Our customers watch coasts, pipelines and borders from rough sites without a runway or room for a launcher. We want to offer them an unmanned fixed-wing observation aircraft that takes off and lands vertically and carries a steerable camera turret.

1. Volume is 60 aircraft a year, at a middle price: neither a throwaway nor a showpiece.
2. Payload is 6.8 kg, turret included. The aircraft's supply is 28 V and 500 W, of which the payload may draw 200 W.
3. Take-off mass is at most 55 kg, and span at most 4.2 m.
4. It patrols for at least 6 hours at 30 m/s. Sites have kerosene, and mains power between flights.
5. It hovers for at least 2 minutes per flight in total, and can lift at least 1.3 times its weight, for gusts.
6. It survives a 3 g landing on hard ground while drifting, with friction of half the vertical load. Turret and propellers stay at least 50 mm off level ground.
7. The turret gives daylight and heat pictures, turns all round without a stop, and looks from 10 degrees above level to straight down.
8. It travels in pieces no longer than 2.2 m. Three people put it together in 30 minutes with hand tools.
9. Ground crew can stop every propeller from switches at least 150 mm from any blade tip.
10. If the main electrical supply fails, steering and radio work for another 20 minutes.
11. It lives outdoors in rain, and in sun that warms its skin by 30 K.
12. We run a general light-aircraft works with composites, plastics, metal, wood, printing and wiring departments, and have the usual outside suppliers of castings, mouldings, forgings, extrusions and coatings.

## Design

**Six hours on a wing, two minutes without one**

At the 55 kg limit the aircraft weighs 540 N. With a lift-to-drag ratio of 12 it needs 540/12 × 30 = 1.35 kW to cruise, or 8 kWh in six hours. A lithium pack of 352 Wh weighs 2.65 kg, so batteries alone would weigh about 60 kg. Cruise therefore burns kerosene. Hover is short, and suits batteries.

Tilting rotors would serve both duties, but they put a loaded pivot and drive at each rotor and tie hover to the cruise engine. A tail-sitter lands on its tail and swings the camera through 90 degrees. I choose four fixed lift rotors and a separate pusher. The price is about 10 kg of motors, rotors, controllers and packs that idle in cruise.

**Keeping the rotors clear of the wing**

The rotors are 584 mm across and stand 634 mm ahead of and behind the centre, 540 mm to each side, on two booms. Their discs pass about 280 mm ahead of the wing and 150 mm behind it, so the wing does not block their wash.

Each gives 195 N at most: 4 × 195 / 540 = 1.44 times the weight at 55 kg. Hover there takes 135 N and 3.8 N m a rotor, against a motor rating of 4 N m. Each boom's 8 Ah pack then gives about 129 A, which lasts 3.7 minutes. Four rotors have no spare: losing one in hover loses the aircraft. So that it falls on nobody, it must take off and land by radio command inside a cleared circle, whose radius has to be worked out from hover height, speed and wind, and which some sites may lack. No limits on these three are set yet, so the circle holds up the first hover.

**A beam inside each boom**

A carbon boom could carry its loads in its shell. At a middle price I prefer a 50 × 25 × 2 mm box keel of 6061-T6, with a 1.5 mm formed polycarbonate shell that only fairs it. Motors, pack, leg and tail all fix to the keel.

Landing is its worst case. At 3 g and 55 kg each front leg takes 585 N, and each tail end 225 N. The keel is weakened by the 28 mm cable port behind the wing bolts, which has to carry 225 N × 954 mm = 215 N m. With 1.5 mm walls it would see 215,000/1,050 = 205 MPa, and sideways friction would add about 40, which brings it to the alloy's yield of about 240. So the walls are 2 mm thick: 215,000/1,330 + 30 = about 190 MPa, for 0.5 kg more in all. The 44 mm vent under the rear motor is weaker still: 225 N × 456 mm / 530 mm³ + 20 = about 215 MPa. Sideways drift puts about 1.3 times the load on the leading boom, which takes both places past yield. They need doublers, which aren't in the model yet, and a proof load.

**A wing that resists see-sawing booms**

The wing has about 0.79 m² and spans 3.7 m. At 30 m/s and 55 kg it needs a lift coefficient of 1.24, which is high. Its margin to the stall has to be worked out, and may call for more wing.

Thrust differences between front and rear rotors twist the centre wing. Polycarbonate skins there would have about a thirtieth of aluminium's shear stiffness, so I use 0.8 mm pressed aluminium, bonded round a two-cell extruded spar. I estimate 6,000 N m² of torsional stiffness: 195 N × 0.634 m over 0.47 m then turns a boom by 0.6 degrees. A ground test must confirm it.

The outer skins are 1.2 mm polycarbonate on plywood webs. Once sun has warmed skin and spar alike by 30 K, the skins carry about 3.1 MPa, and a 56 mm panel, the widest away from servo and tip, buckles near 3.8. While the spar is still cool they carry up to 68 × 10⁻⁶ × 30 × 2,300 = 4.7 MPa, so they may ripple for a time. Lift adds to this in the upper skin; how much isn't shown yet, and it may take closer webs.

**A tail that ties the booms together**

Upright fins with a level tailplane need three moving surfaces. An inverted V needs two, and joins the boom ends above the propeller's wake. Each ruddervator turns on a 5 mm rod that its servo drives directly, so nothing stands outside.

The tail plugs into the boom beams on printed nylon stems. I estimate 32 MPa at their roots and 40 at the fin sockets in a drifting landing at 55 kg, against 45 when cool. Sun-warmed nylon is weaker, so the sockets need thicker walls, and both need a proof load while warm.

**Touching down with drift**

Two front legs and two rear fins take the ground. The legs are plain 12 mm rods of 7075-T6, without springs. At 3 g and 55 kg with friction, 446 N acts across a leg at 172 mm: 76,700 N mm / 170 mm³ = about 450 MPa, against a yield near 500. An 11 mm rod would see 590 MPa, and a 12 mm tube with a 1.5 mm wall 660, so the rod stays solid. But forward drift tips the aircraft on to its legs: with the centre of mass about 300 mm up, each takes 665 N and sees about 510 MPa. They must grow to about 13 mm, with wider sockets; the model lacks both.

**Moving the surfaces**

One servo type, rated at 1.5 N m and 2.2 at stall, drives all moving surfaces. The flaps are the worst case. Even with the whole dynamic pressure at 30 m/s over them, 551 Pa × 0.049 m² × 0.0315 m = 0.85 N m. Wing servos work through 1:1 pushrods, and lie under removable lids.

**The eye under the nose**

A 170 mm ball hangs in a fork on rubber mounts. Direct-drive motors turn it without backlash: 0.4 N m in pan, 0.25 in tilt. An 18-way slip ring lets pan turn endlessly. Without its 156 g brass weight the ball would load the tilt motor with up to 0.10 N m, most of all when it looks down. The ball holds a zoom camera, a spotter and a thermal camera behind germanium.

**Engine, fuel and heavy current**

A bought 3 kW two-stroke drives the pusher and a 500 W generator. The pusher gives 55 N at 33 m/s, so the airframe must reach a lift-to-drag ratio of 540/55 = 9.8. The rotation-moulded tank carries 6.25 kg of fuel, which allows 1.04 kg an hour.

One central battery would send up to 240 A through the wing to each boom. Instead each boom holds its own pack, contactor and two controllers, and only signals and small supplies cross the wing. Leads run through the keels to the motors and the tail. The joints of booms, tail and outer wings have keyed plugs, and fuel hoses stay in the fuselage and engine bay.

**Making sixty a year**

Laminate would be lighter, but every skin costs hours of lay-up. Forming needs similar tools and far less labour. My dry budget is 41.35 kg, and my estimate for these materials is 43.8, so the choice costs about 2.5 kg.

- The polycarbonate skins, boom shells and hull halves are formed and routed, so their shapes are open and drafted.
- Curved fittings and the turret's shells are sintered from PA12, since sixty sets do not repay injection moulds.
- Flaps, ruddervators and stabilisers are cut from extrusions, so they keep one section.
- Webs, formers and all ribs but the four that carry fuselage and booms are laser-cut flat.
- The cooling hood is an aluminium casting, because the cylinder beside it reaches 200 °C.

Motors, rotors, engine, servos, cameras, avionics and packs are bought.

**Closing boxes, then opening them again**

Ribs thread on to the spar, some with a servo already in place, webs follow, and the skins then close the wing. Each keel gets its motors and controllers before its shell goes round it. The fuselage halves close over the tank and frames.

In the field the wing drops on to the fuselage, the booms come up from below and are bolted from above, then come tail, outer panels and covers: 24 screws, and four more in the hatches over the packs. Packs lift out through those hatches, and wing servos through lids.

**Against the brief**

1. Volume: the processes suit 60 a year. Price: not costed.
2. Payload and supply: met by rating, at 6.8 kg, 28 V and 500 W, with 7.2 A or 200 W for the payload.
3. Mass: 43.8 + 6.25 = 50.1 kg by estimate, with only the turret of the 6.8 kg payload aboard. That leaves 4.9 kg for the rest of it; to be weighed with a full payload. Span: met, 3.7 m.
4. Patrol of 6 hours at 30 m/s: to be tested, for drag, fuel burn and margin to the stall.
5. Hover: met by calculation at 55 kg, with 3.7 minutes and 1.44 times the weight.
6. Landing: missed by calculation until keels, legs and fin sockets are strengthened, then to be tested. The nylon tail ends come close to their limit even when cool. Clearance: met at rest, 66 mm under the turret at its worst tilt and 73 mm under the pusher; to be tested at 3 g, when the booms bend.
7. Turret: pictures and travel met, with endless pan and tilt from 20 degrees up to 90 down. View missed to the rear, where the fuselage hides what lies more than about 3 degrees above level. Legs, fins, belly antenna and turning propeller also cross the picture. A lower ball would need longer legs, which pass their yield already, so I ask the buyer: is this view enough, if the aircraft can turn towards what it watches?
8. Transport: met, the longest piece being the 1.93 m centre wing. Assembly in 30 minutes: to be tested.
9. Stops: met, with separate switches about 200 mm from the nearest blade tip, unless the autopilot wrongly reports flight and so latches the lift rotors on. That case needs an override.
10. Reserve supply: met by calculation, 1.6 Ah / 3.9 A = 25 minutes.
11. Sun: to be tested. Away from servos and tips, the outer wing skins hold by calculation on the ground once the spar is warm too, but may ripple before that, or in flight. Rain: to be tested.

design.py (build123d, millimetres) builds the pieces and their assembly, and ends with product, the parts list, where each made piece names the folder of its shop programs. Its other words: bodies: what moves as one, the first standing still; joins: how the copies of a body hold; joints: a tree, each at 0 in the pose drawn; loops: pins that close a linkage; cables: drawn only; order: each copy with the way it comes from, and how far; show: about six seconds of the product at work; yearly: how many are made in a year; spec: the ratings, loads, sizes and flows of such a product; drives: what moves each axis; tools: tool points with their payload; balances: it walks, flies, swims or balances. Part 1 of 6:

FILE: design.py
"""Hybrid quadrotor observation aircraft: four lift rotors on two booms, a pusher engine, an inverted V tail and a camera turret."""
import math
from bisect import bisect
from functools import cache
from itertools import accumulate

from build123d import *


# x points forward, y to port; the origin lies under the middle of the four lift rotors. Skins and frames keep the aircraft's stations.
# The booms are level, as in flight; on the ground it settles 2 degrees nose up, on its two feet and two fins.
CUT, KEEP = Mode.SUBTRACT, Mode.INTERSECT
X, Y, Z = Vector(1, 0, 0), Vector(0, 1, 0), Vector(0, 0, 1)
SIDES, HANDS = (-1, 1), {-1: "starboard", 1: "port"}
BOND, OUTER_BOND, SEAM = 0.12, 0.18, 0.09  # glue lines under and on a skin, and half of that between two skins
CLEAR = {2.2: 2.6, 2.5: 2.9, 2.9: 3.4, 3: 3.4, 4: 4.5, 5: 5.5, 6: 6.6}
BITE = {2.2: 1.7, 2.9: 2.3}  # pilot holes of tapping screws
INSERT_D, SMALL_INSERT_D, RIVET_NUT = 5, 4, {3: (5, 9), 5: (7, 12)}  # heat-set inserts M4 and M3; hole and length of rivet nuts

# ---- Wing. Its skins part in the level plane through the leading edge, where the hinges lie too.
WING_Z, WING_SKIN = 375, 1.2
CENTRE_SKIN = 0.8
PANEL_Y, AILERON_END, PANEL_GAP = 965, 1712, 0.5
LEADING = [(0, 61), (965, 58), (1100, 57), (1250, 52), (1400, 42), (1530, 26), (1650, 4), (1760, -24)]  # y, x
HINGE_ROOT, HINGE_PANEL, HINGE_TIP = -146, -121, -94  # x of the hinge line at the middle, the panel joint and the aileron's end
FLAP_CHORD, FLAP_R, AILERON_TIP_CHORD, AILERON_TIP_R, DROOP = 63, 8, 40, 4, 9
SKIN_LIP = 5.5  # the skins end this far ahead of the hinge line
CROWN, BELLY = 0.13, 0.05  # height over and depth under the parting, as shares of the chord ahead of the hinge
WINGLET = [(1760, -2, 0, -24, 102), (1785, 3, 22, -34, 95), (1805, 19, 48, -50, 81), (1819, 46, 64, -71, 64), (1834, 86, 72, -97, 49), (1848, 129, 73, -123, 33)]  # y, rise, cant, nose x, chord
WINGLET_BOSS = [(0, 0.4), (3.6, 0.4), (3.1, 11), (1, 20), (0, 20)]  # round the aileron's outer pin
SPAR_X, SPAR_Z, SPAR_R = (-30, 10), (-5.5, 18.5), 3  # two-cell centre spar
CELL_Z, JOINER_CELL, REAR_CELL = (-3, 16), (-11, 8), (-28, -13)
JOINER_PLAY, JOINER_FROM, JOINER_TO, SPAR_END, SPAR_END_TOP, PANEL_BOLT_Y = 0.2, 800, 1000, 1570, 8, 915
SPAR_WINDOWS, SPAR_WINDOW = range(1010, 1400, 75), 60
TUBE_X, TUBE_Z, TUBE_D, DRAG_PIN_D, DRAG_PIN = -95, 2.2, 12, 10, (905, 1170)  # rear spar and drag pin
TUBE_WALL, DRAG_PIN_WALL = 0.9, 1
RIB, PLY_RIB, LOAD_RIB, RIB_TAIL = 2.5, 4, 20, 22
ROOT_Y, HINGE_RIB_Y, PLY_RIBS = 70, 92, {"Inner rib": 300, "Middle rib": 780, "Outer rib": 1160, "Tip rib": 1545}
WING_BOLTS, FOOT_Z, FOOT, BOLT_SEAT, PILOT_D, PILOT_L = (24, -66), -12, 10, 6, 10, 3
LOOM_X, LOOM_Z, LOOM_D, BOOM_LOOM_Y, BOOM_SOCKET_X, LOOM_HOLE = -46, 6, 14, 522, -42, 30
FLAP_INNER, BRIDGE, FLAP_OUTER, AILERON = (96.5, 498), (499, 575), (581.5, 960), (969.5, 1709.5)
FLAP_ROD_D, PIN_D, PIN_DEPTH, PORT_AT = 5, 3, 21, 16
AILERON_NOTCH, PINTLE_AT, PINTLE_L, PINTLE_PIN = (7.5, 19.2), 16.1, 18.3, 8  # the aileron's middle hinge, outboard of its horn
FLAP_HORN_Y, AILERON_HORN_Y, WHIP_AT, WING_DRAIN = 580, 1346, (20, -500), (38, 740)
WEB, WEB_GAP, WEB_LAP, WEB_FROM = 4, 1.5, 5, 620  # spanwise webs: thickness, room to a control surface's nose, height of the half laps, start beyond a flap's servo
WEB_X = {"nose": 26, "spar": SPAR_X[0] - WEB - 0.1, "rear": -78, "outer spar": JOINER_CELL[0] + JOINER_PLAY - WEB - 0.1, "outer rear": -62, "tip rear": -52}  # their rear faces
NOSE_STRIP, NOSE_LAP, TIP_LAP, STRIP_JOINT, WINGLET_SPIGOT = 1, 13, 10, 1320, 40  # strips inside the leading edge: thickness, and how far they reach aft
BUSH, BUSH_L, BUSH_SEAT = {3: 4.5, 5: 7}, 3, 0.2  # hinge bushes: outside by bore; they are bonded in line on a waxed mandrel
FLAP_PIN, TAIL_PIN, CROSS_PIN_AT = (2, 14), (2, 10), 25  # spring pins through a control surface and its rod

# ---- Servo linkages: parallelograms of arm, pushrod and horn. x points forward from the hinge, y up, z along the hinge.
ARM, HORN, EYE, EYE_D, EYE_BALL, WING_ROD = 18, 3, 3.8, 7, 5.4, 62
SERVO_X, SERVO_W, SERVO_Z, SERVO_LUGS, SERVO_LUG_Z = (-26.5, 9), 15, (-36, -4), (-29.5, 12), (-13, -11)  # 15 mm servo case
SERVO_RISE = {"flap": 5.5, "aileron": 3.6}
ROD_Z = (HORN + EYE) / 2
WINDOW_X, WINDOW_Y = {"flap": (-22, 34), "aileron": (-34, 17)}, (-27, 11)  # the way to a wing's servo, from its arm
LID, LID_Y, LID_SCREW_Y, LID_SCREW, LID_RIM = 1.3, (-32, 30), (-21, 24), 7, 13

# ---- Booms. Rows: x, half width, height over and depth under the parting, fullness.
BOOM_Y, BOOM_Z, BOOM_SKIN, BOOM_JOINT = 540, 312, 1.5, -940
BOOM = [(-1040, 21, 47, 11, 2.65), (-820, 34, 49, 35, 3.05), (-690, 39, 49, 44, 3.2), (680, 39, 49, 44, 3.2), (715, 35, 41, 40, 2.6), (745, 28, 31, 33, 2.25),
        (770, 19, 20, 22, 2.0), (784, 10, 10, 12, 2.0), (790, 3, 3, 3.5, 2.0)]
ROTOR_X, ROTOR_D, VENT_D, MOTOR_HOLE = 634, 584, 50, 68
ROTOR_PITCH, ROTOR_CHORD, ROTOR_CAMBER = 254, 60, 0.04
KEEL_W, KEEL_Z, KEEL_WALL, KEEL_X, KEEL_VENT = 50, (-33, -8), 2, (-770, 686), 44
MOUNT_L, MOUNT_W, MOUNT_H, MOUNT_FLOOR, MOUNT_WELL = 96, 73.2, 19, 5, 66
MOUNT_SCREW_X, MOUNT_SCREW_Z, MOTOR_BOLTS, HUB_BOLTS = 39, 7, 35, 24
MOUNT_WAYS, MOUNT_WAY_D, MOUNT_AIR_D, SHELL_BUSH_D, SEAM_STRIP = 34, 10, 14, 5, (1160, 1, 14)
MOTOR_D, MOTOR_H, HUB_D, HUB_H, HUB_PLATE = 63, 71, 36, 14, 3
POST_D, CRADLES, CRADLE_L, CRADLE_SCREW, CRADLE_SCREW_Z, FORMERS, FORMER = 20, (-230, 248), 44, 16, -24, (-560, -20), 6
SPIGOT_D, SPIGOT_PLAY, POST_PLATE, POST_PLATE_L, SHOULDER_GAP, CLINCH_D = 16, 0.1, 4, 32, 1, 8.7
PACK_X, PACK_W, PACK_H, PAD, STOP_L, HATCH_X, HATCH_Z = (120, 565), 52, 48, 2, 18, (98, 587), 36
HATCH_LAP, HATCH_GAP, PAD_L, PAD_W, PAD_Y = 6, 0.2, 400, 8, 16
PACK_SOCKET, PACK_SOCKET_X, PACK_SOCKET_SCREW, PACK_SOCKET_ROOM = (16, 30, 22), 139, 13, 2
PACK_PIN_D, PACK_PIN_Y, PACK_PIN_L, PACK_FLOAT = 8, 7.5, 14, 1.5
STRAPS, STRAP_W, STRAP = (195, 438), 20, 1.2
AIR_INLET, AIR_OUTLET, AIR_W, SCOOP_TOP, BOOM_DRAINS = (480, 520), (135, 165), 28, 56, (-545, -200, -5, 280)  # inlet and outlet are measured aft
ESC_X, ESC_SCREW, CONTACTOR_X, CONTACTOR_SCREW, KEEL_PORTS, PORT_D, SIGNAL_PORT, SIGNAL_PORT_D = (-460, -210), 54, -335, 36, (-534, -136), 28, -281, 12
ARMING_X, ARMING_SCREW, ARMING_D, ARMING_HOLE = 75, 17, 20, 20.6  # just ahead of the wing, 250 from the nearest blade's tip
BOOM_PLUG_X, BOOM_PLUG, PLUG_WINDOW = -21, (18, 16, 38), ((-50, 8), (-26, 26))  # the wing's lead is plugged in through a window that the wing then covers
LEG_TOP, LEG_FOOT, LEG_D, FAIRING_X, FAIRING_SCREWS = (482, 220), (419, 6), 12, (408, 548), (420, 536)
SADDLE, SADDLE_SCREWS, SADDLE_SCREW_Z = 2.5, (455, 520), -41
LEG_L, SOCKET_D, SOCKET_END_D, SOCKET_TAPER = 226, 16, 13.5, 57
SOCKET_DOWN, SOCKET_BORE, SOCKET_COLLAR_D, SOCKET_COLLAR = 113, 60, 21, 5  # a leg's socket: length under its stop, depth of its bore, and its collar
BEAM_X, BEAM_W, BEAM_H, BEAM_WALL, BEAM_PORT = (BOOM_JOINT + 0.3, -686), 30, 40, 1.5, -800  # the box beam from the keel to the tail
SPLICE, SPLICE_L, SPLICE_ACCESS, SPLICE_NUT, SPLICE_WASHER = (-756, -700), 24, 12, (45, 8), (26, 4)  # its two bolts; width and thickness of the plates that they draw together
TAIL_SCREW_X, TAIL_ACCESS, TAIL_FORMER_X, COLLAR_L = (-926, -856), 7, -820, 24
STEM_L, STEM_PLAY, STEM_R, STEM_WALL = 100, 0.15, 3, 3  # the stem of a tail end plugs into the beam
STEM_ROOT, STEM_ROOT_WALL, STEM_ROOT_L = 14, 6, 22  # it grows from a bulkhead across the tail end, and its wall is thicker there
BEAM_Z = (KEEL_Z[1], KEEL_Z[1] + BEAM_H)
STEM_W, STEM_Z, TAIL_SCREW_Z = BEAM_W - 2 * (BEAM_WALL + STEM_PLAY), (BEAM_Z[0] + BEAM_WALL + STEM_PLAY, BEAM_Z[1] - BEAM_WALL - STEM_PLAY), sum(BEAM_Z) / 2

# ---- Tail. t runs up the hinge line of a panel from the boom.
TAIL_HINGE_X, TAIL_ROOT_Z, TAIL_ANGLE, TAIL_SWEEP, APEX_Z = -1035, 340, 35.5, 1, 713
TAIL_NOSE, TAIL_PEAK, TAIL_THICK, TAIL_WALL, RUDDER_CHORD, RUDDER_R, TAIL_ROD_D = 63, 32, 14, 1, 44, 5.5, 5
RUDDER_WALL, FLAP_WALL = 1, 1.2
PANEL_T, TONGUE, LACE_PITCH, LACE_COUNT, LACE_X = (56, 632), 25, 21, 24, 10
TAIL_ROOT = [(4, 31, 12, 9, 15), (14, 31, 11, 7.6, 12.5), (22, 26, 7, 5.6, 8), (29, 14, 3, 3.5, 4), (37, 5, 1, 1.7, 1.5), (46, 1, 0.3, 0.4, 0.3), (PANEL_T[0], 0, 0, 0, 0)]  # t; how far the root swells ahead, aft, over and under
TAIL_SERVO_T, SERVO_ROOM, COUPLER_D, COUPLER_Z, ROD_FLAT, SET_SCREW_Z, SERVO_LEAD_Z = 20, 0.4, 9, (3, 14), 1, 9, -21  # the servo lies in the boom's end, on the hinge line
TAIL_COVER_X, TAIL_COVER_Y, TAIL_COVER_Z, TAIL_COVER_SEAT, TAIL_COVER_SCREWS = (-1062, -991), 15, (0, 30), 1.6, [(-1056, 15), (-997, 15)]  # its flush cover
TAIL_PLUG, TAIL_PLUG_NOSE, TAIL_PLUG_FLANGE = (10, 12, 22), (10, 9, 19), 1.5  # length, width, height; it mates as the stem goes home
TAIL_SOCKET, TAIL_SOCKET_GAP, HOLDER_FLOOR = (20, 14, 24), 2, 4
RUDDER_EYE, RUDDER_EYE_X, RUDDER_NOTCH = 5.4, 16, 4.2  # the ruddervator's middle hinge
TAIL_END = [(-1140, 6, -3, 43, 20, 4.0), (-1090, 15.5, -7, 45, 16, 3.2), (-1020, 23, -14, 47, 7, 2.9)]  # x, half width, bottom, top, widest line, fullness
FIN = [(-260, -1074, 54, 8), (-42, -978, 107, 13), (-22, -966, 120, 17), (-4, -948, 140, 24)]  # z, nose x, chord, thickness
FIN_SCREW = (-986, 2)
FIN_SPAR, FIN_SPAR_W, FIN_SPAR_ROOM, FIN_SPAR_TIP_X, FIN_TANG_Z, FIN_SCREW_Y = 5, (11, 30), 0.35, -1090, 10, 7.5  # thickness; width at the tip and at the root; room at each edge
TAIL_LAMP_X, TAIL_SEAM_X, APEX_WHIP_X, COAX_X = -1115, -1122, -12, 55

# ---- Fuselage. Rows: x, half width, belly z, crown z, z of the widest line, fullness below and above it.
HULL_SKIN, SEAM_Z, COVER_X, FIREWALL_X, NOSE_X, NOSE_Z = 1.5, 378, 122, -196, 664, 300
HULL = [(-200, 88, 210, 415, 310, 4.5, 4.5), (-100, 93, 205, 424, 305, 4.2, 4.2), (122, 97, 202, 426, 300, 3.8, 3.5), (230, 99, 202, 433, 300, 3.6, 2.9), (320, 100, 205, 448, 300, 3.6, 2.6),
        (400, 99, 208, 453, 300, 3.6, 2.3), (470, 94, 212, 445, 300, 3.4, 2.15), (540, 80, 224, 420, 300, 2.8, 2.05), (600, 58, 243, 382, 300, 2.3, 2.0), (640, 36, 264, 345, 300, 2.1, 2.0),
        (661, 17, 283, 319, 300, 2.0, 2.0), (669, 3.5, 296.5, 303.5, 300, 2.0, 2.0)]
DRAFT = 0.045
WING_NOTCH = [(62.5, 396), (62.5, 370.5), (48, 366.3), (15, 363.8), (-70, 364.2), (-141, 366), (-141, SEAM_Z - SEAM), (-206, SEAM_Z - SEAM), (-206, 396)]
RIM, RIM_X, RIM_GAP, TONGUE_L, TAPE_W, TAPE = 10, 40, 1, 26, 8, 1.5  # the rim and the tongue that step in under the nose cover, and its sponge tape
COVER_Z = SEAM_Z + 0.7  # the covers' edges clear the formed step
BOW_X, BOW, BROW_X = (356, 368), 5, (607, 650)
BELLY_STRIP_W, BELLY_STRIP, BELLY_DRAINS, BELLY_DRAIN_Y = 24, 3.2, (-105, -27, 154), 16  # a drain each side of the seam, between every two frames of the fuel bay
BAY_X, BAY_Z, BAY_R, DECK_X, DECK_Z, DECK_W = (294, 482), 233, 10, (-185, 75), 440, 112
FIREWALL, FRAME, TANK_FRAME_X, NOSE_FRAME_X, TANK_CRADLES = 4, 6, 282, 488, (-40, 119)
LONGERON, LONGERON_TOP, COVER_BOLTS = 15, WING_Z + FOOT_Z, (-172, 96)
TANK_X, TANK_W, TANK_Z, TANK_R, TANK_WALL, BUNG_X, BUNG_D = (-184, 274), 162, (217, 346), 28, 3, 232, 36
CLUNK_X, CLUNK_D, CLUNK_L, HEADER_L, HEADER_W, HEADER_Z = (-138, BUNG_X), 16, 26, 42, 100, (368, 406)
FILLER_AT, DRAINS, GPS_X, STUB_X, COVER_SCREW_X, LENS_AT = (164, 304), [(154, 236), (-8, 226)], 402, 268, (131, 534), (637, 262)
BOBBIN, TRAY_X, TRAY_W, TRAY, DAMPERS = 18, (192, 518), 156, 3, [(204, -70), (204, 70), (507, -34), (507, 34)]
TRAY_Z = LONGERON_TOP + BOBBIN
AVIONICS = {"Autopilot": (228, 56, 96, 27), "Datalink radio": (404, 58, 96, 26), "Backup battery": (468, 54, 70, 30)}  # x, length, width, height
BOARD_X, BOARD_L, BOARD_W, BOARD_T, BOARD_LIFT = 316, 104, 110, 1.6, 7
BOARD_HOLES = [(x, y) for x in (-47, 47) for y in (-50, 50)]
PLUGS = {"generator": (-33, 44), "port wing": (-14, 44), "turret": (10, 44), "charger": (24, 44), "radio": (35, 44),
         "autopilot": (-30, -44), "starboard wing": (-8, -44), "battery": (33, -44), "stop": (-42, -8)}
BELLY_PANEL_X, BELLY_PANEL_W, BELLY_PANEL = (60, 147), 88, 1.6
STATIC_AT, LIFT_STOP_AT, ENGINE_STOP_AT, MASTER_AT = (312, 345), (415, 335), (378, 335), (452, 335)  # a flush static port in each flank; three switches in the port flank

# ---- Engine
TRUSS_X, TRUSS_Y, TRUSS_Z, TRUSS, TRUSS_CHIN = (-268, FIREWALL_X), 78, (204, 388), 8, 30
TRUSS_WINDOWS = [[(-256, 376), (-212, 376), (-212, 346), (-240, 341)], [(-212, 337), (-212, 266), (-260, 302), (-241, 332)], [(-259, 289), (-213, 253), (-259, 236)]]
TRUSS_EYES, TRUSS_EYE_D, TRAY_STRIP_W, TRAY_STRIP = [(-204, 251), (-204, 238)], 5, 10, 2
FIREWALL_BOLTS, PLATE_BOLTS, SUMP_BOLTS, SUMP, ENGINE_PLATE = (268, 335), (226, 345), (-261, -241), 3, 4
CRANK_Z, ISOLATORS, PUSHER_X, PUSHER_D, PUSHER_HUB, PUSHER_BOLTS = 345, [(y, z) for y in (-58, 58) for z in (257, 373)], -454, 483, 22, 30
MUFFLER_X, MUFFLER_W, MUFFLER_Z, CYLINDER_X = (-414, -329), 124, (268, 402), -368
MUFFLER_SEAMS, MUFFLER_DIMPLES, MUFFLER_BAILS, MUFFLER_FLANGE_Y = (354, 387), [(-397, 294), (-351, 294)], [(-411, -397), (-377, -355)], -16
MUFFLER_BEADS, MUFFLER_PORT, MUFFLER_DRAIN, TAIL_PIPE = [(-48, -408, -392), (2, -406, -356), (16, -380, -356), (30, -378, -356), (48, -406, -380)], (-372, -38), (-397, 18), (-363, 47)  # y and the ends of each bead
MUFFLER_STRAP_X, INTAKE_X, INTAKE_Y, INTAKE_Z, COIL_AT, COIL_Z = -343, -313, -62, (405, 396), (-314, -59), (326, 376)
HOOD, HOOD_HALF, HOOD_PORTS = [(-421, 448), (-392, 475), (-345, 506), (-304, 517), (-266, 509)], 54, [(-338, 461, 20), (-299, 463, 12)]  # x, top; x, z and size of the ports in its starboard side
HOOD_STRAP, HOOD_STRAP_W, HOOD_STRAP_Z = 2, 10, (406, 436)
HOOD_Z, HOOD_WALL, HOOD_BOLTS, HOOD_BOLT_Z, HOOD_LUG = 404, 2, (-388, -346), 428, 51.8
BELLY_ANTENNA_X, STOP_SWITCH_AT, GROUND_SOCKET_AT, ECU_AT, PUMP_AT = -182, (-254, -56), (-254, 63), (-234, 28), (-228, -26)

# ---- Turret, about the crossing of its axes
TURRET_X, TURRET_Z, BALL_R, BALL_WALL, BALL_FLAT, BALL_SPLIT, FACET = 388, 155, 85, 2.5, 66, -34, 77
WINDOWS = [(-13, 14), (-22, -34), (21, -24)]  # bearing and elevation of each pane
PANE_D, PANE, PANE_R, BEZEL = 62, 2, 5, 4
PANE_OUTLINES = {1: [(-21, -30), (24, -27), (15, 26), (-8, 25), (-19, 10), (-26, -7)], 2: [(-17, -29), (8, -31), (23, -6), (20, 26), (-1, 36), (-26, 10)]}
CHIN, CHIN_R = ((-60, 16), (-50, 22), (-74, 0)), 9  # the bulge behind the thermal camera
TRUNNION_SEAT, TRUNNION_BOLTS, TRUNNION_FLANGE, TRUNNION_END = 54, 27, 2.5, 71.5
CHEEK_Y, CHEEK_TOP, CHEEK_WALL, CHEEK_PLAY, CHEEK_SEAT, CHEEK_RIM, NECK_R = 67, 76, 2, 0.3, 1.5, 0.8, 77  # a fork cover carries the ball's sphere on, and runs up into the bay
FORK_Y, FORK_PLATE_Y, FORK_HUB_R, FORK_BOSS_R, FORK_RIB, FORK_HEAD, FORK_RIM = (60, 75), 71.5, 44, 33, 20, 37, 1.5  # the arm under it
BRIDGE_R, BRIDGE_Z, BRIDGE_SEAT, FORK_WAY_Z, FORK_WAY, FORK_BOLTS = 71, (86, 95), 2.5, 90, 5, [(-22, 90), (22, 90)]
FORK_COVER_SCREWS = [(0, -38), *((side * x, z) for x, z in ((27, -27), (38, 2), (28, 28)) for side in SIDES)]
BENCH, BENCH_X, BENCH_EDGE = 4, -29, [(38, -56), (54, -36), (54, 14), (44, 50)]
BENCH_BOLTS, SHELL_BOLTS = [(side * y, z) for y, z in ((49, -28), (39, 44)) for side in SIDES], [(y, z) for y in (-19, 19) for z in (-64, 64)]
CAMERAS = {"Day camera": (-13, 12, 46, 46, 78), "Thermal camera": (-22, -37, 42, 42, 60), "Spotter camera": (22, -33, 42, 42, 68)}  # y, z, width, height, length
PLATE_Z, PLATE, CAP, TURRET_MOUNTS, BRACKET = 99, 4, 3, [(x, y) for x in (-76, 76) for y in (-58, 58)], 3
BRACKET_R, BRACKET_W, BRACKET_H, BRACKET_BOLTS, BRACKET_BOLT_Z, TEE_NUT_D = 4, 114, 27.5, (-46, 0, 46), 19, 5.5  # a bracket's flange
BAY_DECK_Z, BAY_DECK, BAY_COLLAR, BAY_OPENING = 261, 4, 10, [(88, 70), (58, 70), (46, 79.5)]  # the turret is lowered through this opening
PAN_D, PAN_H, PAN_FLANGE, PAN_BOLTS, CAP_BOLTS, SHAFT_BOLTS, PAN_LIP, PAN_SPACER, STATOR_D = 72, 53, 90, 81, 66, 38, 2, 8, 60
SHAFT_BORE, SLIP_RING_BOLTS, CAP_WAY, VIDEO_BOLTS, CAMERA_BOLT = 14, 26, -24, [(y, z) for y in (-30, 30) for z in (-46, 4)], 14
PRELOAD_ROOM, GASKET, GASKET_GAP, FAN, FAN_H, FAN_Z = 2, 2, 1.4, 25, 7, 40
FAN_BOLTS = [(y, FAN_Z - 10) for y in (-10, 10)]
TRIM_X, TRIM_W, TRIM_Z = (-14, 31), 34, (61, 73)  # the weight that balances the ball on its tilt axis


# ======================================================================== Features and lofts
def block(xs, ys, zs, mode=Mode.ADD, r=0, about=Axis.Z):
    """A block between the given limits; r rounds its edges along one axis."""
    (x0, x1), (y0, y1), (z0, z1) = sorted(xs), sorted(ys), sorted(zs)
    solid = Solid.make_box(x1 - x0, y1 - y0, z1 - z0, Plane((x0, y0, z0)))
    add(solid.fillet(r, solid.edges().filter_by(about)) if r else solid, mode=mode)


def boss(places, along, d, length, mode=Mode.ADD):
    """Round bosses, or holes, that start at the given places."""
    add([Solid.make_cylinder(d / 2, length, Plane(Vector(p), z_dir=along)) for p in places], mode=mode)


def holes(places, along, d, depth):
    boss(places, along, d, depth, CUT)


def seat_holes(seats, d, depth, start=3):
    """Holes square to a skin, at seats of point and normal."""
    for point, normal in seats:
        holes([point + normal * start], -normal, d, depth + start)


def turned(profile, mode=Mode.ADD, at=Plane.XY):
    """Revolves an outline of (radius, height) points about the z axis of at."""
    add(Solid.revolve(at * Face(Wire.make_polygon([(r, 0, z) for r, z in profile])), 360, Axis(at.origin, at.z_dir)), mode=mode)


def both(v):
    return -v, v


def ring(d, count, z=0, start=45):
    return [(d / 2 * math.cos(a := math.radians(start + 360 * k / count)), d / 2 * math.sin(a), z) for k in range(count)]


def between(a, b, share):
    return a + (b - a) * share


def faired(rows, count):
    """Rows that lie closer together towards the last, on curves that pass through the given ones and never overshoot them."""
    steps = [math.hypot(b[0] - a[0], max(abs(v - u) for u, v in zip(a[1:4], b[1:4]))) for a, b in zip(rows, rows[1:])]
    rates = [[(v - u) / h for u, v in zip(a, b)] for a, b, h in zip(rows, rows[1:], steps)]
    slopes = [rates[0], *([2 * p * q / (p + q) if p * q > 0 else 0 for p, q in zip(a, b)] for a, b in zip(rates, rates[1:])), rates[-1]]
    out = []
    for i in range(count):
        s, k = sum(steps) * math.sin(math.pi / 2 * i / (count - 1)) ** 1.15, 0
        while k < len(steps) - 1 and s > steps[k]:
            s, k = s - steps[k], k + 1
        t, h = s / steps[k], steps[k]
        out.append([(1 + 2 * t) * (1 - t) ** 2 * a + t * (1 - t) ** 2 * h * p + t * t * (3 - 2 * t) * b + t * t * (t - 1) * h * q for a, b, p, q in zip(rows[k], rows[k + 1], slopes[k], slopes[k + 1])])
    return out


def arch(left, right, high, n_left, n_right, lean=0.0, count=16):
    """Points (u, v) at even steps on a superelliptic arch from (-left, 0) over (0, high) to (right, 0); its legs lean in by lean."""
    fine = []
    for k in range(401):
        c, s = -math.cos(k * math.pi / 400), math.sin(k * math.pi / 400) if 0 < k < 400 else 0
        reach, n = (left, n_left) if c < 0 else (right, n_right)
        v = high * s ** (2 / n)
        fine.append((math.copysign(abs(c) ** (2 / n) * (reach - lean * v), c), v))
    points = []
    for half in (fine[:201], fine[200:]):
        run = [0, *accumulate(math.dist(a, b) for a, b in zip(half, half[1:]))]
        for k in range(count // 2):
            i = min(bisect(run, s := run[-1] * k / (count // 2)) - 1, 199)
            points.append(tuple(between(p, q, (s - run[i]) / (run[i + 1] - run[i])) for p, q in zip(half[i], half[i + 1])))
    return points + [fine[-1]]


def curve(points, closed=False):
    return Edge.make_spline([Vector(p) for p in points], periodic=closed, parameters=list(range(len(points) + closed)))


def closed(points, *corners):
    """A curve through points, closed by straight lines over the corners."""
    way = [points[-1], *corners, points[0]]
    return Wire([curve(points), *(Edge.make_line(a, b) for a, b in zip(way, way[1:]))])


def inset(rows, wall, signs):
    """The rows of the room inside a skin: each size moves in by the wall, measured square to the skin."""
    out = []
    for k, row in enumerate(rows):
        a, b = rows[max(k - 1, 0)], rows[min(k + 1, len(rows) - 1)]
        slopes = [(q - p) / (b[0] - a[0]) for p, q in zip(a[1:], b[1:])]
        shift = wall * slopes[0] / math.hypot(1, slopes[0])
        out.append([row[0] + shift, *(v + slope * shift + s * wall * math.hypot(1, slope) for v, slope, s in zip(row[1:], slopes, signs))])
    return out


def prism(wire, along, mode=Mode.ADD):
    add(Solid.extrude(Face(wire), along), mode=mode)


def row_at(rows, x):
    k = min(max(bisect([r[0] for r in rows], x), 1), len(rows) - 1)
    return [between(a, b, (x - rows[k - 1][0]) / (rows[k][0] - rows[k - 1][0])) for a, b in zip(rows[k - 1], rows[k])]


def facing(surface, u, v):
    """The point of surface(u, v), and the unit normal there."""
    p = Vector(surface(u, v))
    return p, (Vector(surface(u + 2, v)) - Vector(surface(u - 2, v))).cross(Vector(surface(u, v + 0.5)) - Vector(surface(u, v - 0.5))).normalized()


@cache
def boom_rows(wall=0):
    """The tapered tail and the nose; between them the boom has one section."""
    tail = [row for row in faired(BOOM[:3] + [(-600, *BOOM[2][1:])], 15) if row[0] < BOOM[2][0] - 20]
    nose = [row for row in faired([(600, *BOOM[3][1:])] + BOOM[3:], 22) if row[0] > BOOM[3][0] + 5]
    rows = inset(tail + BOOM[2:4] + nose, wall, (-1, -1, -1, 0))
    rows[len(tail):len(tail) + 2] = [[x, half - wall, over - wall, under - wall, n] for x, half, over, under, n in BOOM[2:4]]
    return rows


def boom_arch(row, way):
    x, half, over, under, n = row
    high = over if way > 0 else under
    return [(x, u, way * v) for u, v in arch(half, half, high, n, n, DRAFT * min(1, half / high))]


@cache
def boom_half(way, wall=0, legs=0):
    """The boom above (1) or below (-1) its parting, less a wall; legs carry it on through the parting."""
    arches = [boom_arch(row, way) for row in boom_rows(wall)]
    wires = [closed(p, *[(x, y + math.copysign(legs * 0.06, y), -way * legs) for x, y, _ in (p[-1], p[0]) if legs]) for p in arches]
    k = sum(p[0][0] <= BOOM[2][0] for p in arches)
    return Solid.make_loft(wires[:k]) + Solid.extrude(Face(wires[k - 1]), X * (BOOM[3][0] - BOOM[2][0])) + Solid.make_loft(wires[k:])


def boom_outline(x, wall):
    row = row_at(boom_rows(wall), x)
    return Wire([curve(boom_arch(row, 1)), curve(boom_arch(row, -1)[::-1])])


def slice_at(body, x):
    """The outline of a lofted body at a station."""
    return section(body, Plane.YZ.offset(x), mode=Mode.PRIVATE).face().outer_wire()


def boom_side(x, z):
    """The port flank of a boom."""
    _, half, over, under, n = row_at(boom_rows(), x)
    high = over if z > 0 else under
    return x, (half - DRAFT * min(1, half / high) * abs(z)) * (1 - (abs(z) / high) ** n) ** (1 / n), z


@cache
def hull_rows(wall=0):
    return inset(faired(HULL, 32), wall, (-1, 1, -1, 0, 0, 0))


def hull_arch(row):
    x, half, belly, crown, mid, n_low, n_high = row
    return [(x, v, mid + u) for u, v in arch(mid - belly, crown - mid, half, n_low, n_high, DRAFT, 20)]


def hull_outline(row):
    return Wire([curve(p := hull_arch(row)), curve([(x, -y, z) for x, y, z in p[::-1]])])


@cache
def hull_body(wall=0):
    """The whole fuselage, less a wall."""
    return Solid.make_loft([hull_outline(row) for row in hull_rows(wall)])


def hull_side(x, z, wall=0):
    """The port flank of the fuselage."""
    _, half, belly, crown, mid, n_low, n_high = row_at(hull_rows(wall), x)
    reach, n, y = (crown - mid, n_high, half) if z > mid else (mid - belly, n_low, half)
    for _ in range(12):
        y = half * (1 - (abs(z - mid) / (reach - DRAFT * y)) ** n) ** (1 / n)
    return x, y, z


def crown_seat(x):
    """A point on the fuselage's crown, and the normal there."""
    return facing(lambda u, v: (u, v, row_at(hull_rows(), u)[3]), x, 0)


def leading(y):
    """x of the wing's leading edge."""
    near = sorted(LEADING[1:], key=lambda p: abs(p[0] - y))[:4]
    if y <= PANEL_Y:
        return between(LEADING[0][1], LEADING[1][1], y / PANEL_Y)
    return sum(x * math.prod((y - v) / (u - v) for v, _ in near if v != u) for u, x in near)


def hinge_x(y):
    return between(HINGE_ROOT, HINGE_PANEL, y / PANEL_Y) if y <= PANEL_Y else between(HINGE_PANEL, HINGE_TIP, (y - PANEL_Y) / (AILERON_END - PANEL_Y))


def hinge_r(y):
    return between(FLAP_R, AILERON_TIP_R, max(y - PANEL_Y, 0) / (AILERON_END - PANEL_Y))


def skin_at(y):
    return CENTRE_SKIN if abs(y) < PANEL_Y else WING_SKIN


def wing_point(y, way, t, wall=0):
    """A point (x, z) of the upper (1) or lower (-1) surface: t runs from 0 at the nose to 1 at the hinge; wall moves it inward."""
    chord = leading(y) - hinge_x(y)
    high = chord * (CROWN if way > 0 else BELLY)

    def surface(s):
        u, peak = s * s, 0.38 if way > 0 else 0.3
        nose = (1 - (1 - min(u / peak, 1)) ** 2) ** 0.5
        z = high * nose ** (1.12 if way > 0 else 0.75) + (hinge_r(y) - high) * (max(u - peak, 0) / (1 - peak)) ** 1.9
        return Vector(leading(y) - chord * u, z)
    along = (surface(t + 1e-4) - surface(t)).normalized() if t else Vector(0, 1)
    p = surface(t) + Vector(-along.Y, along.X) * wall
    return p.X, way * p.Y


FOIL = (0, 0.04, 0.09, 0.15, 0.22, 0.3, 0.4, 0.5, 0.6, 0.7, 0.8, 0.9, 1)


def wing_line(y, way, wall=0):
    """The surface from the nose to the hinge at station y, as points in space."""
    return [(x, y, z) for x, z in (wing_point(abs(y), way, t, wall) for t in FOIL)]


def wing_z(y, x, way, wall=0):
    """The height of a surface at x."""
    low, high = 0.02, 1.1
    for _ in range(24):
        t = (low + high) / 2
        low, high = (t, high) if wing_point(abs(y), way, t, wall)[0] > x else (low, t)
    return wing_point(abs(y), way, t, wall)[1]


def foil(chord, thick, camber=0.0, tail=0.4):
    """A four-digit wing section from the tail over the nose and back, as (distance behind the nose, height)."""
    points = []
    for k in range(-8, 9):
        u = 1 - math.cos(math.pi / 2 * abs(k) / 8)
        half = 5 * thick * (0.2969 * u ** 0.5 - 0.126 * u - 0.3516 * u * u + 0.2843 * u ** 3 - 0.1036 * u ** 4) + tail * u
        points.append((chord * u, 4 * camber * u * (1 - u) - math.copysign(half, k)))
    return points


def wedge(r, chord, droop=0, at=(0, 0, 0)):
    """The section of a control surface about its hinge: a round nose, and two flats to the trailing edge."""
    turn = math.asin((r - 0.5) / chord)
    u, v = -r * math.sin(turn), r * math.cos(turn)
    way = [(u, -v), (-chord, -0.5), (-chord, 0.5), (u, v)]
    return Pos(at) * Rot(0, 0, droop) * Wire([Edge.make_three_point_arc((u, v), (r, 0), (u, -v)), *(Edge.make_line(a, b) for a, b in zip(way, way[1:]))])


def ellipse_cap(x, rows, wall=0):
    """A blister along x over the plane y = 0, through rows of (x, half width, height)."""
    return Solid.make_loft([closed([(x + at, v, u) for u, v in arch(half - wall, half - wall, high - wall, 3, 3, count=8)]) for at, half, high in rows])


def screw_at(point, out):
    """The place of a screw whose head bears at a point and looks out along a direction."""
    return Plane(Vector(point), z_dir=Vector(out)).location


def flipped(point, side):
    return Vector(point).X, side * Vector(point).Y, Vector(point).Z


# ======================================================================== Wing
def sweep_of(y):
    return math.atan(hinge_x(y + 0.5) - hinge_x(y - 0.5))


def hinge_frame(side, y):
    """On the hinge line at station y: x forward, y up, z along the hinge to starboard."""
    a = sweep_of(y)
    return Plane((hinge_x(y), side * y, WING_Z), (math.cos(a), -side * math.sin(a), 0), (-side * math.sin(a), -math.cos(a), 0)).location


def rib_frame(side, y, thick):
    """The place of a rib whose inboard face lies at station y."""
    return Plane((hinge_x(y + thick), side * y + thick * (side > 0), WING_Z), X, -Y).location


def servo_axis(kind):
    return math.sqrt(WING_ROD ** 2 - SERVO_RISE[kind] ** 2), SERVO_RISE[kind]


def arm_at(kind):
    """x and y of a servo's arm in the port wing."""
    y, u = FLAP_HORN_Y if kind == "flap" else AILERON_HORN_Y, servo_axis(kind)[0]
    return hinge_x(y) + u, y - u * math.tan(sweep_of(y))


def servo_window(kind, side):
    """Limits in x and y of the window in the upper skin through which a servo is changed."""
    x, y = arm_at(kind)
    return [x + u for u in WINDOW_X[kind]], [side * (y + v) for v in WINDOW_Y]


def lid_seats(kind, side):
    """The places of a lid's screws on the upper skin, each with its normal."""
    rear, front = servo_window(kind, side)[0]
    return [facing(lambda x, y: (x, y, wing_z(y, x, 1)), u, side * (arm_at(kind)[1] + v)) for u in (rear - LID_SCREW, front + LID_SCREW) for v in LID_SCREW_Y]


def foot_windows():
    return [((x - FOOT - 10, x + FOOT + 10), (s * y - LOAD_RIB / 2 - 1, s * y + LOAD_RIB / 2 + 1)) for s in SIDES for y in (ROOT_Y, BOOM_Y) for x in WING_BOLTS]


WING_BOLT_AT = [(x, s * y) for s in SIDES for y in (ROOT_Y, BOOM_Y) for x in WING_BOLTS]
CENTRE_STATIONS = (-PANEL_Y + PANEL_GAP, 0, PANEL_Y - PANEL_GAP)
OUTER_STATIONS = [between(PANEL_Y + PANEL_GAP, AILERON_END - SEAM, k / 10) for k in range(11)]
JOINER_X = sum(JOINER_CELL) / 2
UPPER_HOLES = [(at, 12) for at in WING_BOLT_AT] + [(WHIP_AT, 8)]
LOWER_HOLES = [((LOOM_X, 0), LOOM_HOLE), *(((BOOM_SOCKET_X, y), SIGNAL_PORT_D) for y in both(BOOM_LOOM_Y)), *(((JOINER_X, y), 10) for y in both(PANEL_BOLT_Y))]
DRAIN_SEATS = [(Vector(WING_DRAIN[0], y, wing_z(y, WING_DRAIN[0], -1)), -Z) for y in both(WING_DRAIN[1])]


def skin(stations, way):
    """A skin of even wall between the stations, trimmed at the parting and ahead of the hinge line."""
    wires = []
    for y in stations:
        outer, inner = wing_line(y, way), wing_line(y, way, skin_at(y))
        wires.append(Wire([curve(outer), Edge.make_line(outer[-1], inner[-1]), curve(inner[::-1]), Edge.make_line(inner[0], outer[0])]))
    add(Solid.make_loft(wires, len(stations) < 4))
    prism(Wire.make_polygon([(x, y, -40) for x, y in skin_edge(stations)] + [(-200, y, -40) for _, y in skin_edge(stations)[::-1][::len(skin_edge(stations)) - 1]]), Z * 80, CUT)
    block(both(300), both(2000), (-way, way * SEAM), CUT)


def skin_edge(stations):
    """The line on which a skin's rear edge is trimmed."""
    first, last = min(stations), max(stations)
    slope = math.tan(sweep_of(abs(first + last) / 2 or 1))
    ends = [(hinge_x(abs(y)) + SKIN_LIP + slope * (abs(y + past) - abs(y)), y + past) for y, past in ((first, -10), (last, 10))]
    return ends[:1] + [(HINGE_ROOT + SKIN_LIP, 0)] * (first < 0 < last) + ends[1:]


def wing_profile(y, gap):
    """The wing's outside at a station, grown by a gap, about the hinge line in the xy plane."""
    upper, lower = ([(x - hinge_x(y), z) for x, _, z in wing_line(y, way, -gap)] for way in (1, -1))
    return Wire([curve(upper), Edge.make_line(upper[-1], lower[-1]), curve(lower[::-1])])


def make_centre_upper_skin():
    with BuildPart() as part:
        skin(CENTRE_STATIONS, 1)
        for at, d in UPPER_HOLES:
            holes([at], Z, d, 40)
        for side in SIDES:
            block(*servo_window("flap", side), (0, 40), CUT, 3.5)
            seat_holes(lid_seats("flap", side), CLEAR[3], 3)
    return part.part


def make_centre_lower_skin():
    with BuildPart() as part:
        skin(CENTRE_STATIONS, -1)
        for at, d in LOWER_HOLES:
            holes([at], -Z, d, 20)
        for xs, ys in foot_windows():
            block(xs, ys, (0, -20), CUT, 3.5)
        holes([(point.X, point.Y, 0) for point, _ in DRAIN_SEATS], -Z, CLEAR[3], 20)
    return part.part


def make_outer_upper_skin(side):
    with BuildPart() as part:
        skin([side * y for y in OUTER_STATIONS], 1)
        block(*servo_window("aileron", side), (0, 40), CUT, 3.5)
        seat_holes(lid_seats("aileron", side), CLEAR[3], 3)
    return part.part


def make_outer_lower_skin(side):
    with BuildPart() as part:
        skin([side * y for y in OUTER_STATIONS], -1)
    return part.part


def make_centre_spar():
    length = 2 * (PANEL_Y - PANEL_GAP)
    with BuildPart() as part:
        block(SPAR_X, both(length / 2), SPAR_Z, r=SPAR_R, about=Axis.Y)
        for cell in (JOINER_CELL, REAR_CELL):
            block(cell, both(length), CELL_Z, CUT, 0.5, Axis.Y)
        holes([(JOINER_X, y, SPAR_Z[0]) for y in both(PANEL_BOLT_Y)], Z, CLEAR[4], 5)
        holes([(SPAR_X[0], WHIP_AT[1], LOOM_Z)], X, 5, 45)
    return part.part


def spar_top(y):
    return between(CELL_Z[1] - JOINER_PLAY, SPAR_END_TOP, max(y - JOINER_TO, 0) / (SPAR_END - JOINER_TO))


def make_outer_spar():  # its square root is the joiner
    low, width = CELL_Z[0] + JOINER_PLAY, JOINER_CELL[1] - JOINER_CELL[0] - 2 * JOINER_PLAY
    with BuildPart() as part:
        with BuildSketch(Plane.XY.offset(-width / 2)):
            top = spar_top(0)
            outline = [(JOINER_FROM, low + 1), (JOINER_FROM + 4, low), (SPAR_END, low), (SPAR_END, SPAR_END_TOP), (JOINER_TO, top), (JOINER_FROM + 4, top), (JOINER_FROM, top - 1)]
            Polygon(*[(y - PANEL_Y, z) for y, z in outline], align=None)
            for y in SPAR_WINDOWS:
                high = spar_top(y + SPAR_WINDOW) - low - 5.5
                with Locations((y + SPAR_WINDOW / 2 - PANEL_Y, low + 2.75 + high / 2)):
                    SlotOverall(SPAR_WINDOW, high, mode=CUT)
        extrude(amount=width)
        holes([(PANEL_BOLT_Y - PANEL_Y, low, 0)], Y, 4, 13)
    return part.part


def tube(d, wall, length):
    with BuildPart() as part:
        boss([(0, 0, 0)], Z, d, length)
        holes([(0, 0, 0)], Z, d - 2 * wall, length)
    return part.part


def make_rear_spar():
    return tube(TUBE_D, TUBE_WALL, 2 * (PANEL_Y - PANEL_GAP))


def make_drag_pin():
    return tube(DRAG_PIN_D, DRAG_PIN_WALL, DRAG_PIN[1] - DRAG_PIN[0])


def rod(d, length):
    with BuildPart() as part:
        boss([(0, 0, 0)], Z, d, length)
    return part.part

def rib_outline(y, tail=RIB_TAIL, skew=0.0):
    """The room between the skins at a station, from tail ahead of the hinge line to the nose."""
    def point(way, t):
        x = wing_point(y, way, t)[0]
        x, z = wing_point(y - (x - hinge_x(y)) * math.tan(skew), way, t, skin_at(y) + BOND)
        return (x - hinge_x(y)) / math.cos(skew), z
    upper, lower = ([point(way, t) for t in FOIL[2 if way < 0 else 1:]] for way in (1, -1))
    face = Face(Wire([curve(upper), Edge.make_line(upper[-1], lower[-1]), curve(lower[::-1]), Edge.make_line(lower[0], upper[0])]))
    return face & Face(Wire.make_polygon([(tail, -30), (300, -30), (300, 30), (tail, 30)]))


def beside_servo_rib(kind, x, way):
    """The station at which a web at x meets the inboard (-1) or outboard (1) face of a servo's rib."""
    y = (FLAP_HORN_Y if kind == "flap" else AILERON_HORN_Y) - SERVO_LUG_Z[0] + RIB / 2
    return y - (0 if x is None else (x + WEB / 2 - hinge_x(y)) * math.tan(sweep_of(y))) + way * (RIB / 2 + 0.2) - 0.3 * (x is None)


# Webs stand between the skins, 65 apart at most, and close the wing's box ahead of the hinges. They space the ribs, and half laps set the thin ones.
# Rows: x of the rear face (None: along the hinge), first and last station.
INNER_BAY, OUTER_BAY = (HINGE_RIB_Y + RIB + 0.1, BOOM_Y - LOAD_RIB / 2 - 0.1), (PANEL_Y + 1 + RIB + 0.1, PLY_RIBS["Tip rib"] - 0.1)
CENTRE_END = PANEL_Y - 1 - RIB - 0.1
CENTRE_WEBS = {"Inner spar web": (WEB_X["spar"], *INNER_BAY), "Middle spar web": (WEB_X["spar"], WEB_FROM, CENTRE_END),
               "Inner nose web": (WEB_X["nose"], *INNER_BAY), "Middle nose web": (WEB_X["nose"], BOOM_Y + LOAD_RIB / 2 + 0.1, CENTRE_END),
               "Inner rear web": (WEB_X["rear"], *INNER_BAY), "Middle rear web": (WEB_X["rear"], WEB_FROM, CENTRE_END), "Flap web": (None, INNER_BAY[0] + 0.1, CENTRE_END)}
OUTER_WEBS = {"Outer spar web": (WEB_X["outer spar"], OUTER_BAY[0], beside_servo_rib("aileron", WEB_X["outer spar"], -1)),
              "Tip spar web": (WEB_X["outer spar"], beside_servo_rib("aileron", WEB_X["outer spar"], 1), OUTER_BAY[1]),
              "Outer rear web": (WEB_X["outer rear"], OUTER_BAY[0], AILERON_HORN_Y - 70), "Tip rear web": (WEB_X["tip rear"], AILERON_HORN_Y + 50, OUTER_BAY[1]),
              "Aileron web": (None, OUTER_BAY[0] + 0.1, beside_servo_rib("aileron", None, -1)), "Tip aileron web": (None, beside_servo_rib("aileron", None, 1), AILERON_END - 42)}
WEBS = CENTRE_WEBS | OUTER_WEBS


def web_line(name):
    """The two ends of a web's rear face in the port wing."""
    x, *stations = WEBS[name]
    return [Vector(hinge_x(y) + hinge_r(y) + WEB_GAP if x is None else x, y) for y in stations]


def web_frame(name, side):
    """The place of a web: x runs outboard, y up."""
    start, end = web_line(name)
    along = (end - start).normalized()
    origin, along = Vector(flipped(start + along.cross(Z) * WEB * (side < 0), side)), Vector(flipped(along, side))
    return Plane(origin + Z * WING_Z, along, along.cross(Z)).location


def web_laps(name):
    """The ribs that a web crosses, each with the stations of its slot."""
    x, first, last = WEBS[name]
    if x is None:
        return {}
    slots = {rib: (y - 0.1, y + PLY_RIB + 0.1) for rib, y in PLY_RIBS.items()} | {"Flap servo rib": [beside_servo_rib("flap", x, way) for way in SIDES]}
    return {rib: ys for rib, ys in slots.items() if first < ys[0] and ys[1] < last}


def make_web(name):
    start, end = web_line(name)
    length, places = (end - start).length, [between(start, end, k / 8) for k in range(9)]
    top, bottom = ([(length * k / 8, way * min(way * wing_z(p.Y, p.X + u, way, skin_at(p.Y) + BOND) for u in (0, WEB))) for k, p in enumerate(places)] for way in (1, -1))
    with BuildPart() as part:
        prism(Wire([curve(bottom), Edge.make_line(bottom[-1], top[-1]), curve(top[::-1]), Edge.make_line(top[0], bottom[0])]), Z * WEB)
        for ys in web_laps(name).values():
            block([y - start.Y for y in ys], (WEB_LAP, 40), (0, WEB), CUT)
        if name == "Inner spar web":
            holes([(-WHIP_AT[1] - start.Y, LOOM_Z, 0)], Z, 10, WEB)
    return part.part


# Both skins lap on to a strip inside the leading edge. Rows: first and last station, reach.
CENTRE_STRIPS = {"Inner nose strip": (*INNER_BAY, NOSE_LAP), "Middle nose strip": (BOOM_Y + LOAD_RIB / 2 + 0.1, CENTRE_END, NOSE_LAP)}
OUTER_STRIPS = {"nose strip": (OUTER_BAY[0], STRIP_JOINT - 0.1, NOSE_LAP), "tip strip": (STRIP_JOINT + 0.1, AILERON_END - WINGLET_SPIGOT - 0.5, TIP_LAP)}


def nose_band(y, lap):
    """The section of a nose strip at a station; it is twice as thick at the nose."""
    reach = math.sqrt(lap / (leading(y) - hinge_x(y)))

    def point(share, depth=0):
        x, z = wing_point(y, 1 if share >= 0 else -1, reach * abs(share), skin_at(y) + BOND + depth)
        return x, y, z
    outer = [point(k / 5) for k in range(5, -6, -1)]
    inner = [point(share, NOSE_STRIP * (2 - abs(share))) for share in (1, 0.8, 0.55, 0, -0.75, -1)]
    return Wire([curve(outer), Edge.make_line(outer[-1], inner[-1]), curve(inner[::-1]), Edge.make_line(inner[0], outer[0])])


def strip_section(name):
    """It fits the outboard end of its bay; filled epoxy takes up the wing's taper."""
    _, last, lap = CENTRE_STRIPS[name]
    return Face(Plane((leading(last), last, 0), X, -Y).to_local_coords(nose_band(last, lap)))


def strip_frame(name, side):
    first, last, _ = CENTRE_STRIPS[name]
    middle, along = (first + last) / 2, Vector(side * (leading(first) - leading(last)), first - last)
    return Plane((leading(middle), side * middle, WING_Z), Z.cross(along), along).location


def make_centre_strip(name):
    first, last, _ = CENTRE_STRIPS[name]
    with BuildPart() as part:
        extrude(strip_section(name), (last - first) / 2, Z, both=True)
    return part.part


def make_outer_strip(name, side):
    first, last, lap = OUTER_STRIPS[name]
    with BuildPart() as part:
        add(Solid.make_loft([nose_band(between(first, last, k / 5), lap) for k in range(6)]))
        if side < 0:
            mirror(about=Plane.XZ, mode=Mode.REPLACE)
    return part.part


def rib_sketch(y, thick, hinge=0, servo=None):
    """A rib whose outboard face lies at y: with an eye for a hinge's bush, or square to the hinge with a seat for a servo."""
    skew = sweep_of(y) if servo else 0
    at = lambda x, z: ((x - hinge_x(y)) / math.cos(skew), z)
    play = 0.2 + 2 * thick * math.tan(skew)
    with BuildSketch() as sketch:
        add(rib_outline(y, 4 if hinge else max(min(RIB_TAIL, 4 * hinge_r(y) - 10), hinge_r(y) + WEB_GAP + WEB + 0.2), skew))
        if hinge:
            Circle(hinge_r(y) - skin_at(y) - BOND)
            with Locations((3, 0)):
                Rectangle(6, 2 * (hinge_r(y) - skin_at(y) - BOND) - 0.4)
            Circle((BUSH[hinge] + BUSH_SEAT) / 2, mode=CUT)
        if y < PANEL_Y:
            with Locations(at(sum(SPAR_X) / 2, sum(SPAR_Z) / 2)):
                RectangleRounded(SPAR_X[1] - SPAR_X[0] + play, SPAR_Z[1] - SPAR_Z[0] + 0.3, SPAR_R + 0.15, mode=CUT)
        else:
            low, top = CELL_Z[0] + JOINER_PLAY - 0.15, spar_top(y - thick - 5) + 0.15
            with Locations(at(JOINER_X, (low + top) / 2)):
                Rectangle(JOINER_CELL[1] - JOINER_CELL[0] - 2 * JOINER_PLAY + play + 0.1, top - low, mode=CUT)
        if y < DRAG_PIN[1]:
            with Locations(at(TUBE_X, TUBE_Z)):
                Circle((TUBE_D if y < PANEL_Y else DRAG_PIN_D) / 2 + play / 2, mode=CUT)
        if servo:
            (u, v), way = servo_axis(servo), -1 if servo == "flap" else 1
            with Locations((u + way * sum(SERVO_X) / 2, v)):
                Rectangle(SERVO_X[1] - SERVO_X[0] + 0.4, SERVO_W + 0.3, mode=CUT)
        elif y < AILERON_HORN_Y:
            with Locations(at(LOOM_X, LOOM_Z)):
                Circle(LOOM_D / 2, mode=CUT)
        if PANEL_Y < y < AILERON_HORN_Y:
            with Locations(at(27, 5)):
                Circle(6, mode=CUT)
        for first, last, lap in (CENTRE_STRIPS | OUTER_STRIPS).values():
            if first < y < last:
                with Locations(at(leading(y) - lap - 2, 0)):
                    Rectangle(40, 60, align=(Align.MIN, Align.CENTER), mode=CUT)
        for name, (x, *_) in WEBS.items():
            if any(abs(y - last) < 5 for _, last in web_laps(name).values()):
                with Locations(at(x + WEB / 2, WEB_LAP + 0.1 - 10)):
                    Rectangle(WEB + play + 0.1, 20, mode=CUT)
    return sketch.sketch


def servo_screws(kind):
    (u, v), way = servo_axis(kind), -1 if kind == "flap" else 1
    return [(u + way * x, v) for x in SERVO_LUGS]


def make_rib(y, thick, hinge=0):
    with BuildPart() as part:
        extrude(rib_sketch(y + thick, thick, hinge), thick, Z)
    return part.part


END_RIB_Y, PANEL_RIB_Y = PANEL_Y - 1 - RIB, PANEL_Y + 1
HINGE_RIBS = {"Hinge rib": (HINGE_RIB_Y, RIB, FLAP_ROD_D), "End rib": (END_RIB_Y, RIB, FLAP_ROD_D), "Panel rib": (PANEL_RIB_Y, RIB, PIN_D)}


def make_servo_rib(kind):
    y = (FLAP_HORN_Y if kind == "flap" else AILERON_HORN_Y) - SERVO_LUG_Z[0] + RIB
    with BuildPart() as part:
        extrude(rib_sketch(y, RIB, PIN_D * (kind == "aileron"), kind), RIB, Z)
        holes(servo_screws(kind), Z, 2.5, RIB)
    return part.part


def load_rib_bolts(y):
    return [x - hinge_x(y + LOAD_RIB / 2) for x in WING_BOLTS]


def make_load_rib(y):
    rib = rib_sketch(y + LOAD_RIB / 2, LOAD_RIB).face()
    with BuildPart() as part:
        with BuildSketch() as sketch:
            add(Face(rib.outer_wire()))
            for u in load_rib_bolts(y):
                Polygon((u - FOOT, FOOT_Z), (u + FOOT, FOOT_Z), (u + FOOT + 12, -4), (u - FOOT - 12, -4), align=None)
            fillet([v for v in sketch.face().outer_wire().vertices() if FOOT_Z + 1 < v.Y < -5 and v.X > RIB_TAIL + 1], 6)
            add([Face(wire) for wire in rib.inner_wires()], mode=CUT)
        extrude(amount=LOAD_RIB)
        for d, z, depth in ((CLEAR[6], FOOT_Z, 50), (11, BOLT_SEAT, 30), (PILOT_D, FOOT_Z, PILOT_L)):
            holes([(u, z, LOAD_RIB / 2) for u in load_rib_bolts(y)], Y, d, depth)
    return part.part


def surface_section(r, chord, rod_d, wall):
    """The hollow section of a flap or ruddervator: a bore for its rod, a screw port and two cells."""
    half = lambda u: between(r, 0.5, u / chord) - wall
    with BuildSketch() as sketch:
        add(Face(wedge(r, chord)))
        Circle(rod_d / 2 + 0.05, mode=CUT)
        with Locations((-PORT_AT, 0)):
            Circle(BITE[2.2] / 2, mode=CUT)
        for a, b in ((rod_d / 2 + 1.3, PORT_AT - 2.1), (PORT_AT + 2.1, chord * (r - 2) / (r - 0.5))):
            Polygon((-a, half(a)), (-b, half(b)), (-b, -half(b)), (-a, -half(a)), align=None, mode=CUT)
    return sketch.sketch


def hinge_length(ys):
    return round((ys[1] - ys[0]) / math.cos(sweep_of(sum(ys) / 2)), 1)


def flap_pins(ys):
    """Where a flap's two cross pins stand, outboard from its middle. Both are at the end by the bridge, so that the rest of the flap slides on the rod as it warms."""
    way = 1 if ys == FLAP_INNER else -1
    return sorted(way * (hinge_length(ys) / 2 - k * CROSS_PIN_AT) for k in (1, 2))


def make_flap(ys):
    with BuildPart() as part:
        extrude(surface_section(FLAP_R, FLAP_CHORD, FLAP_ROD_D, FLAP_WALL), hinge_length(ys) / 2, Z, both=True)
        holes([(0, -FLAP_R, z) for z in flap_pins(ys)], Y, FLAP_PIN[0], 2 * FLAP_R)
    return part.part
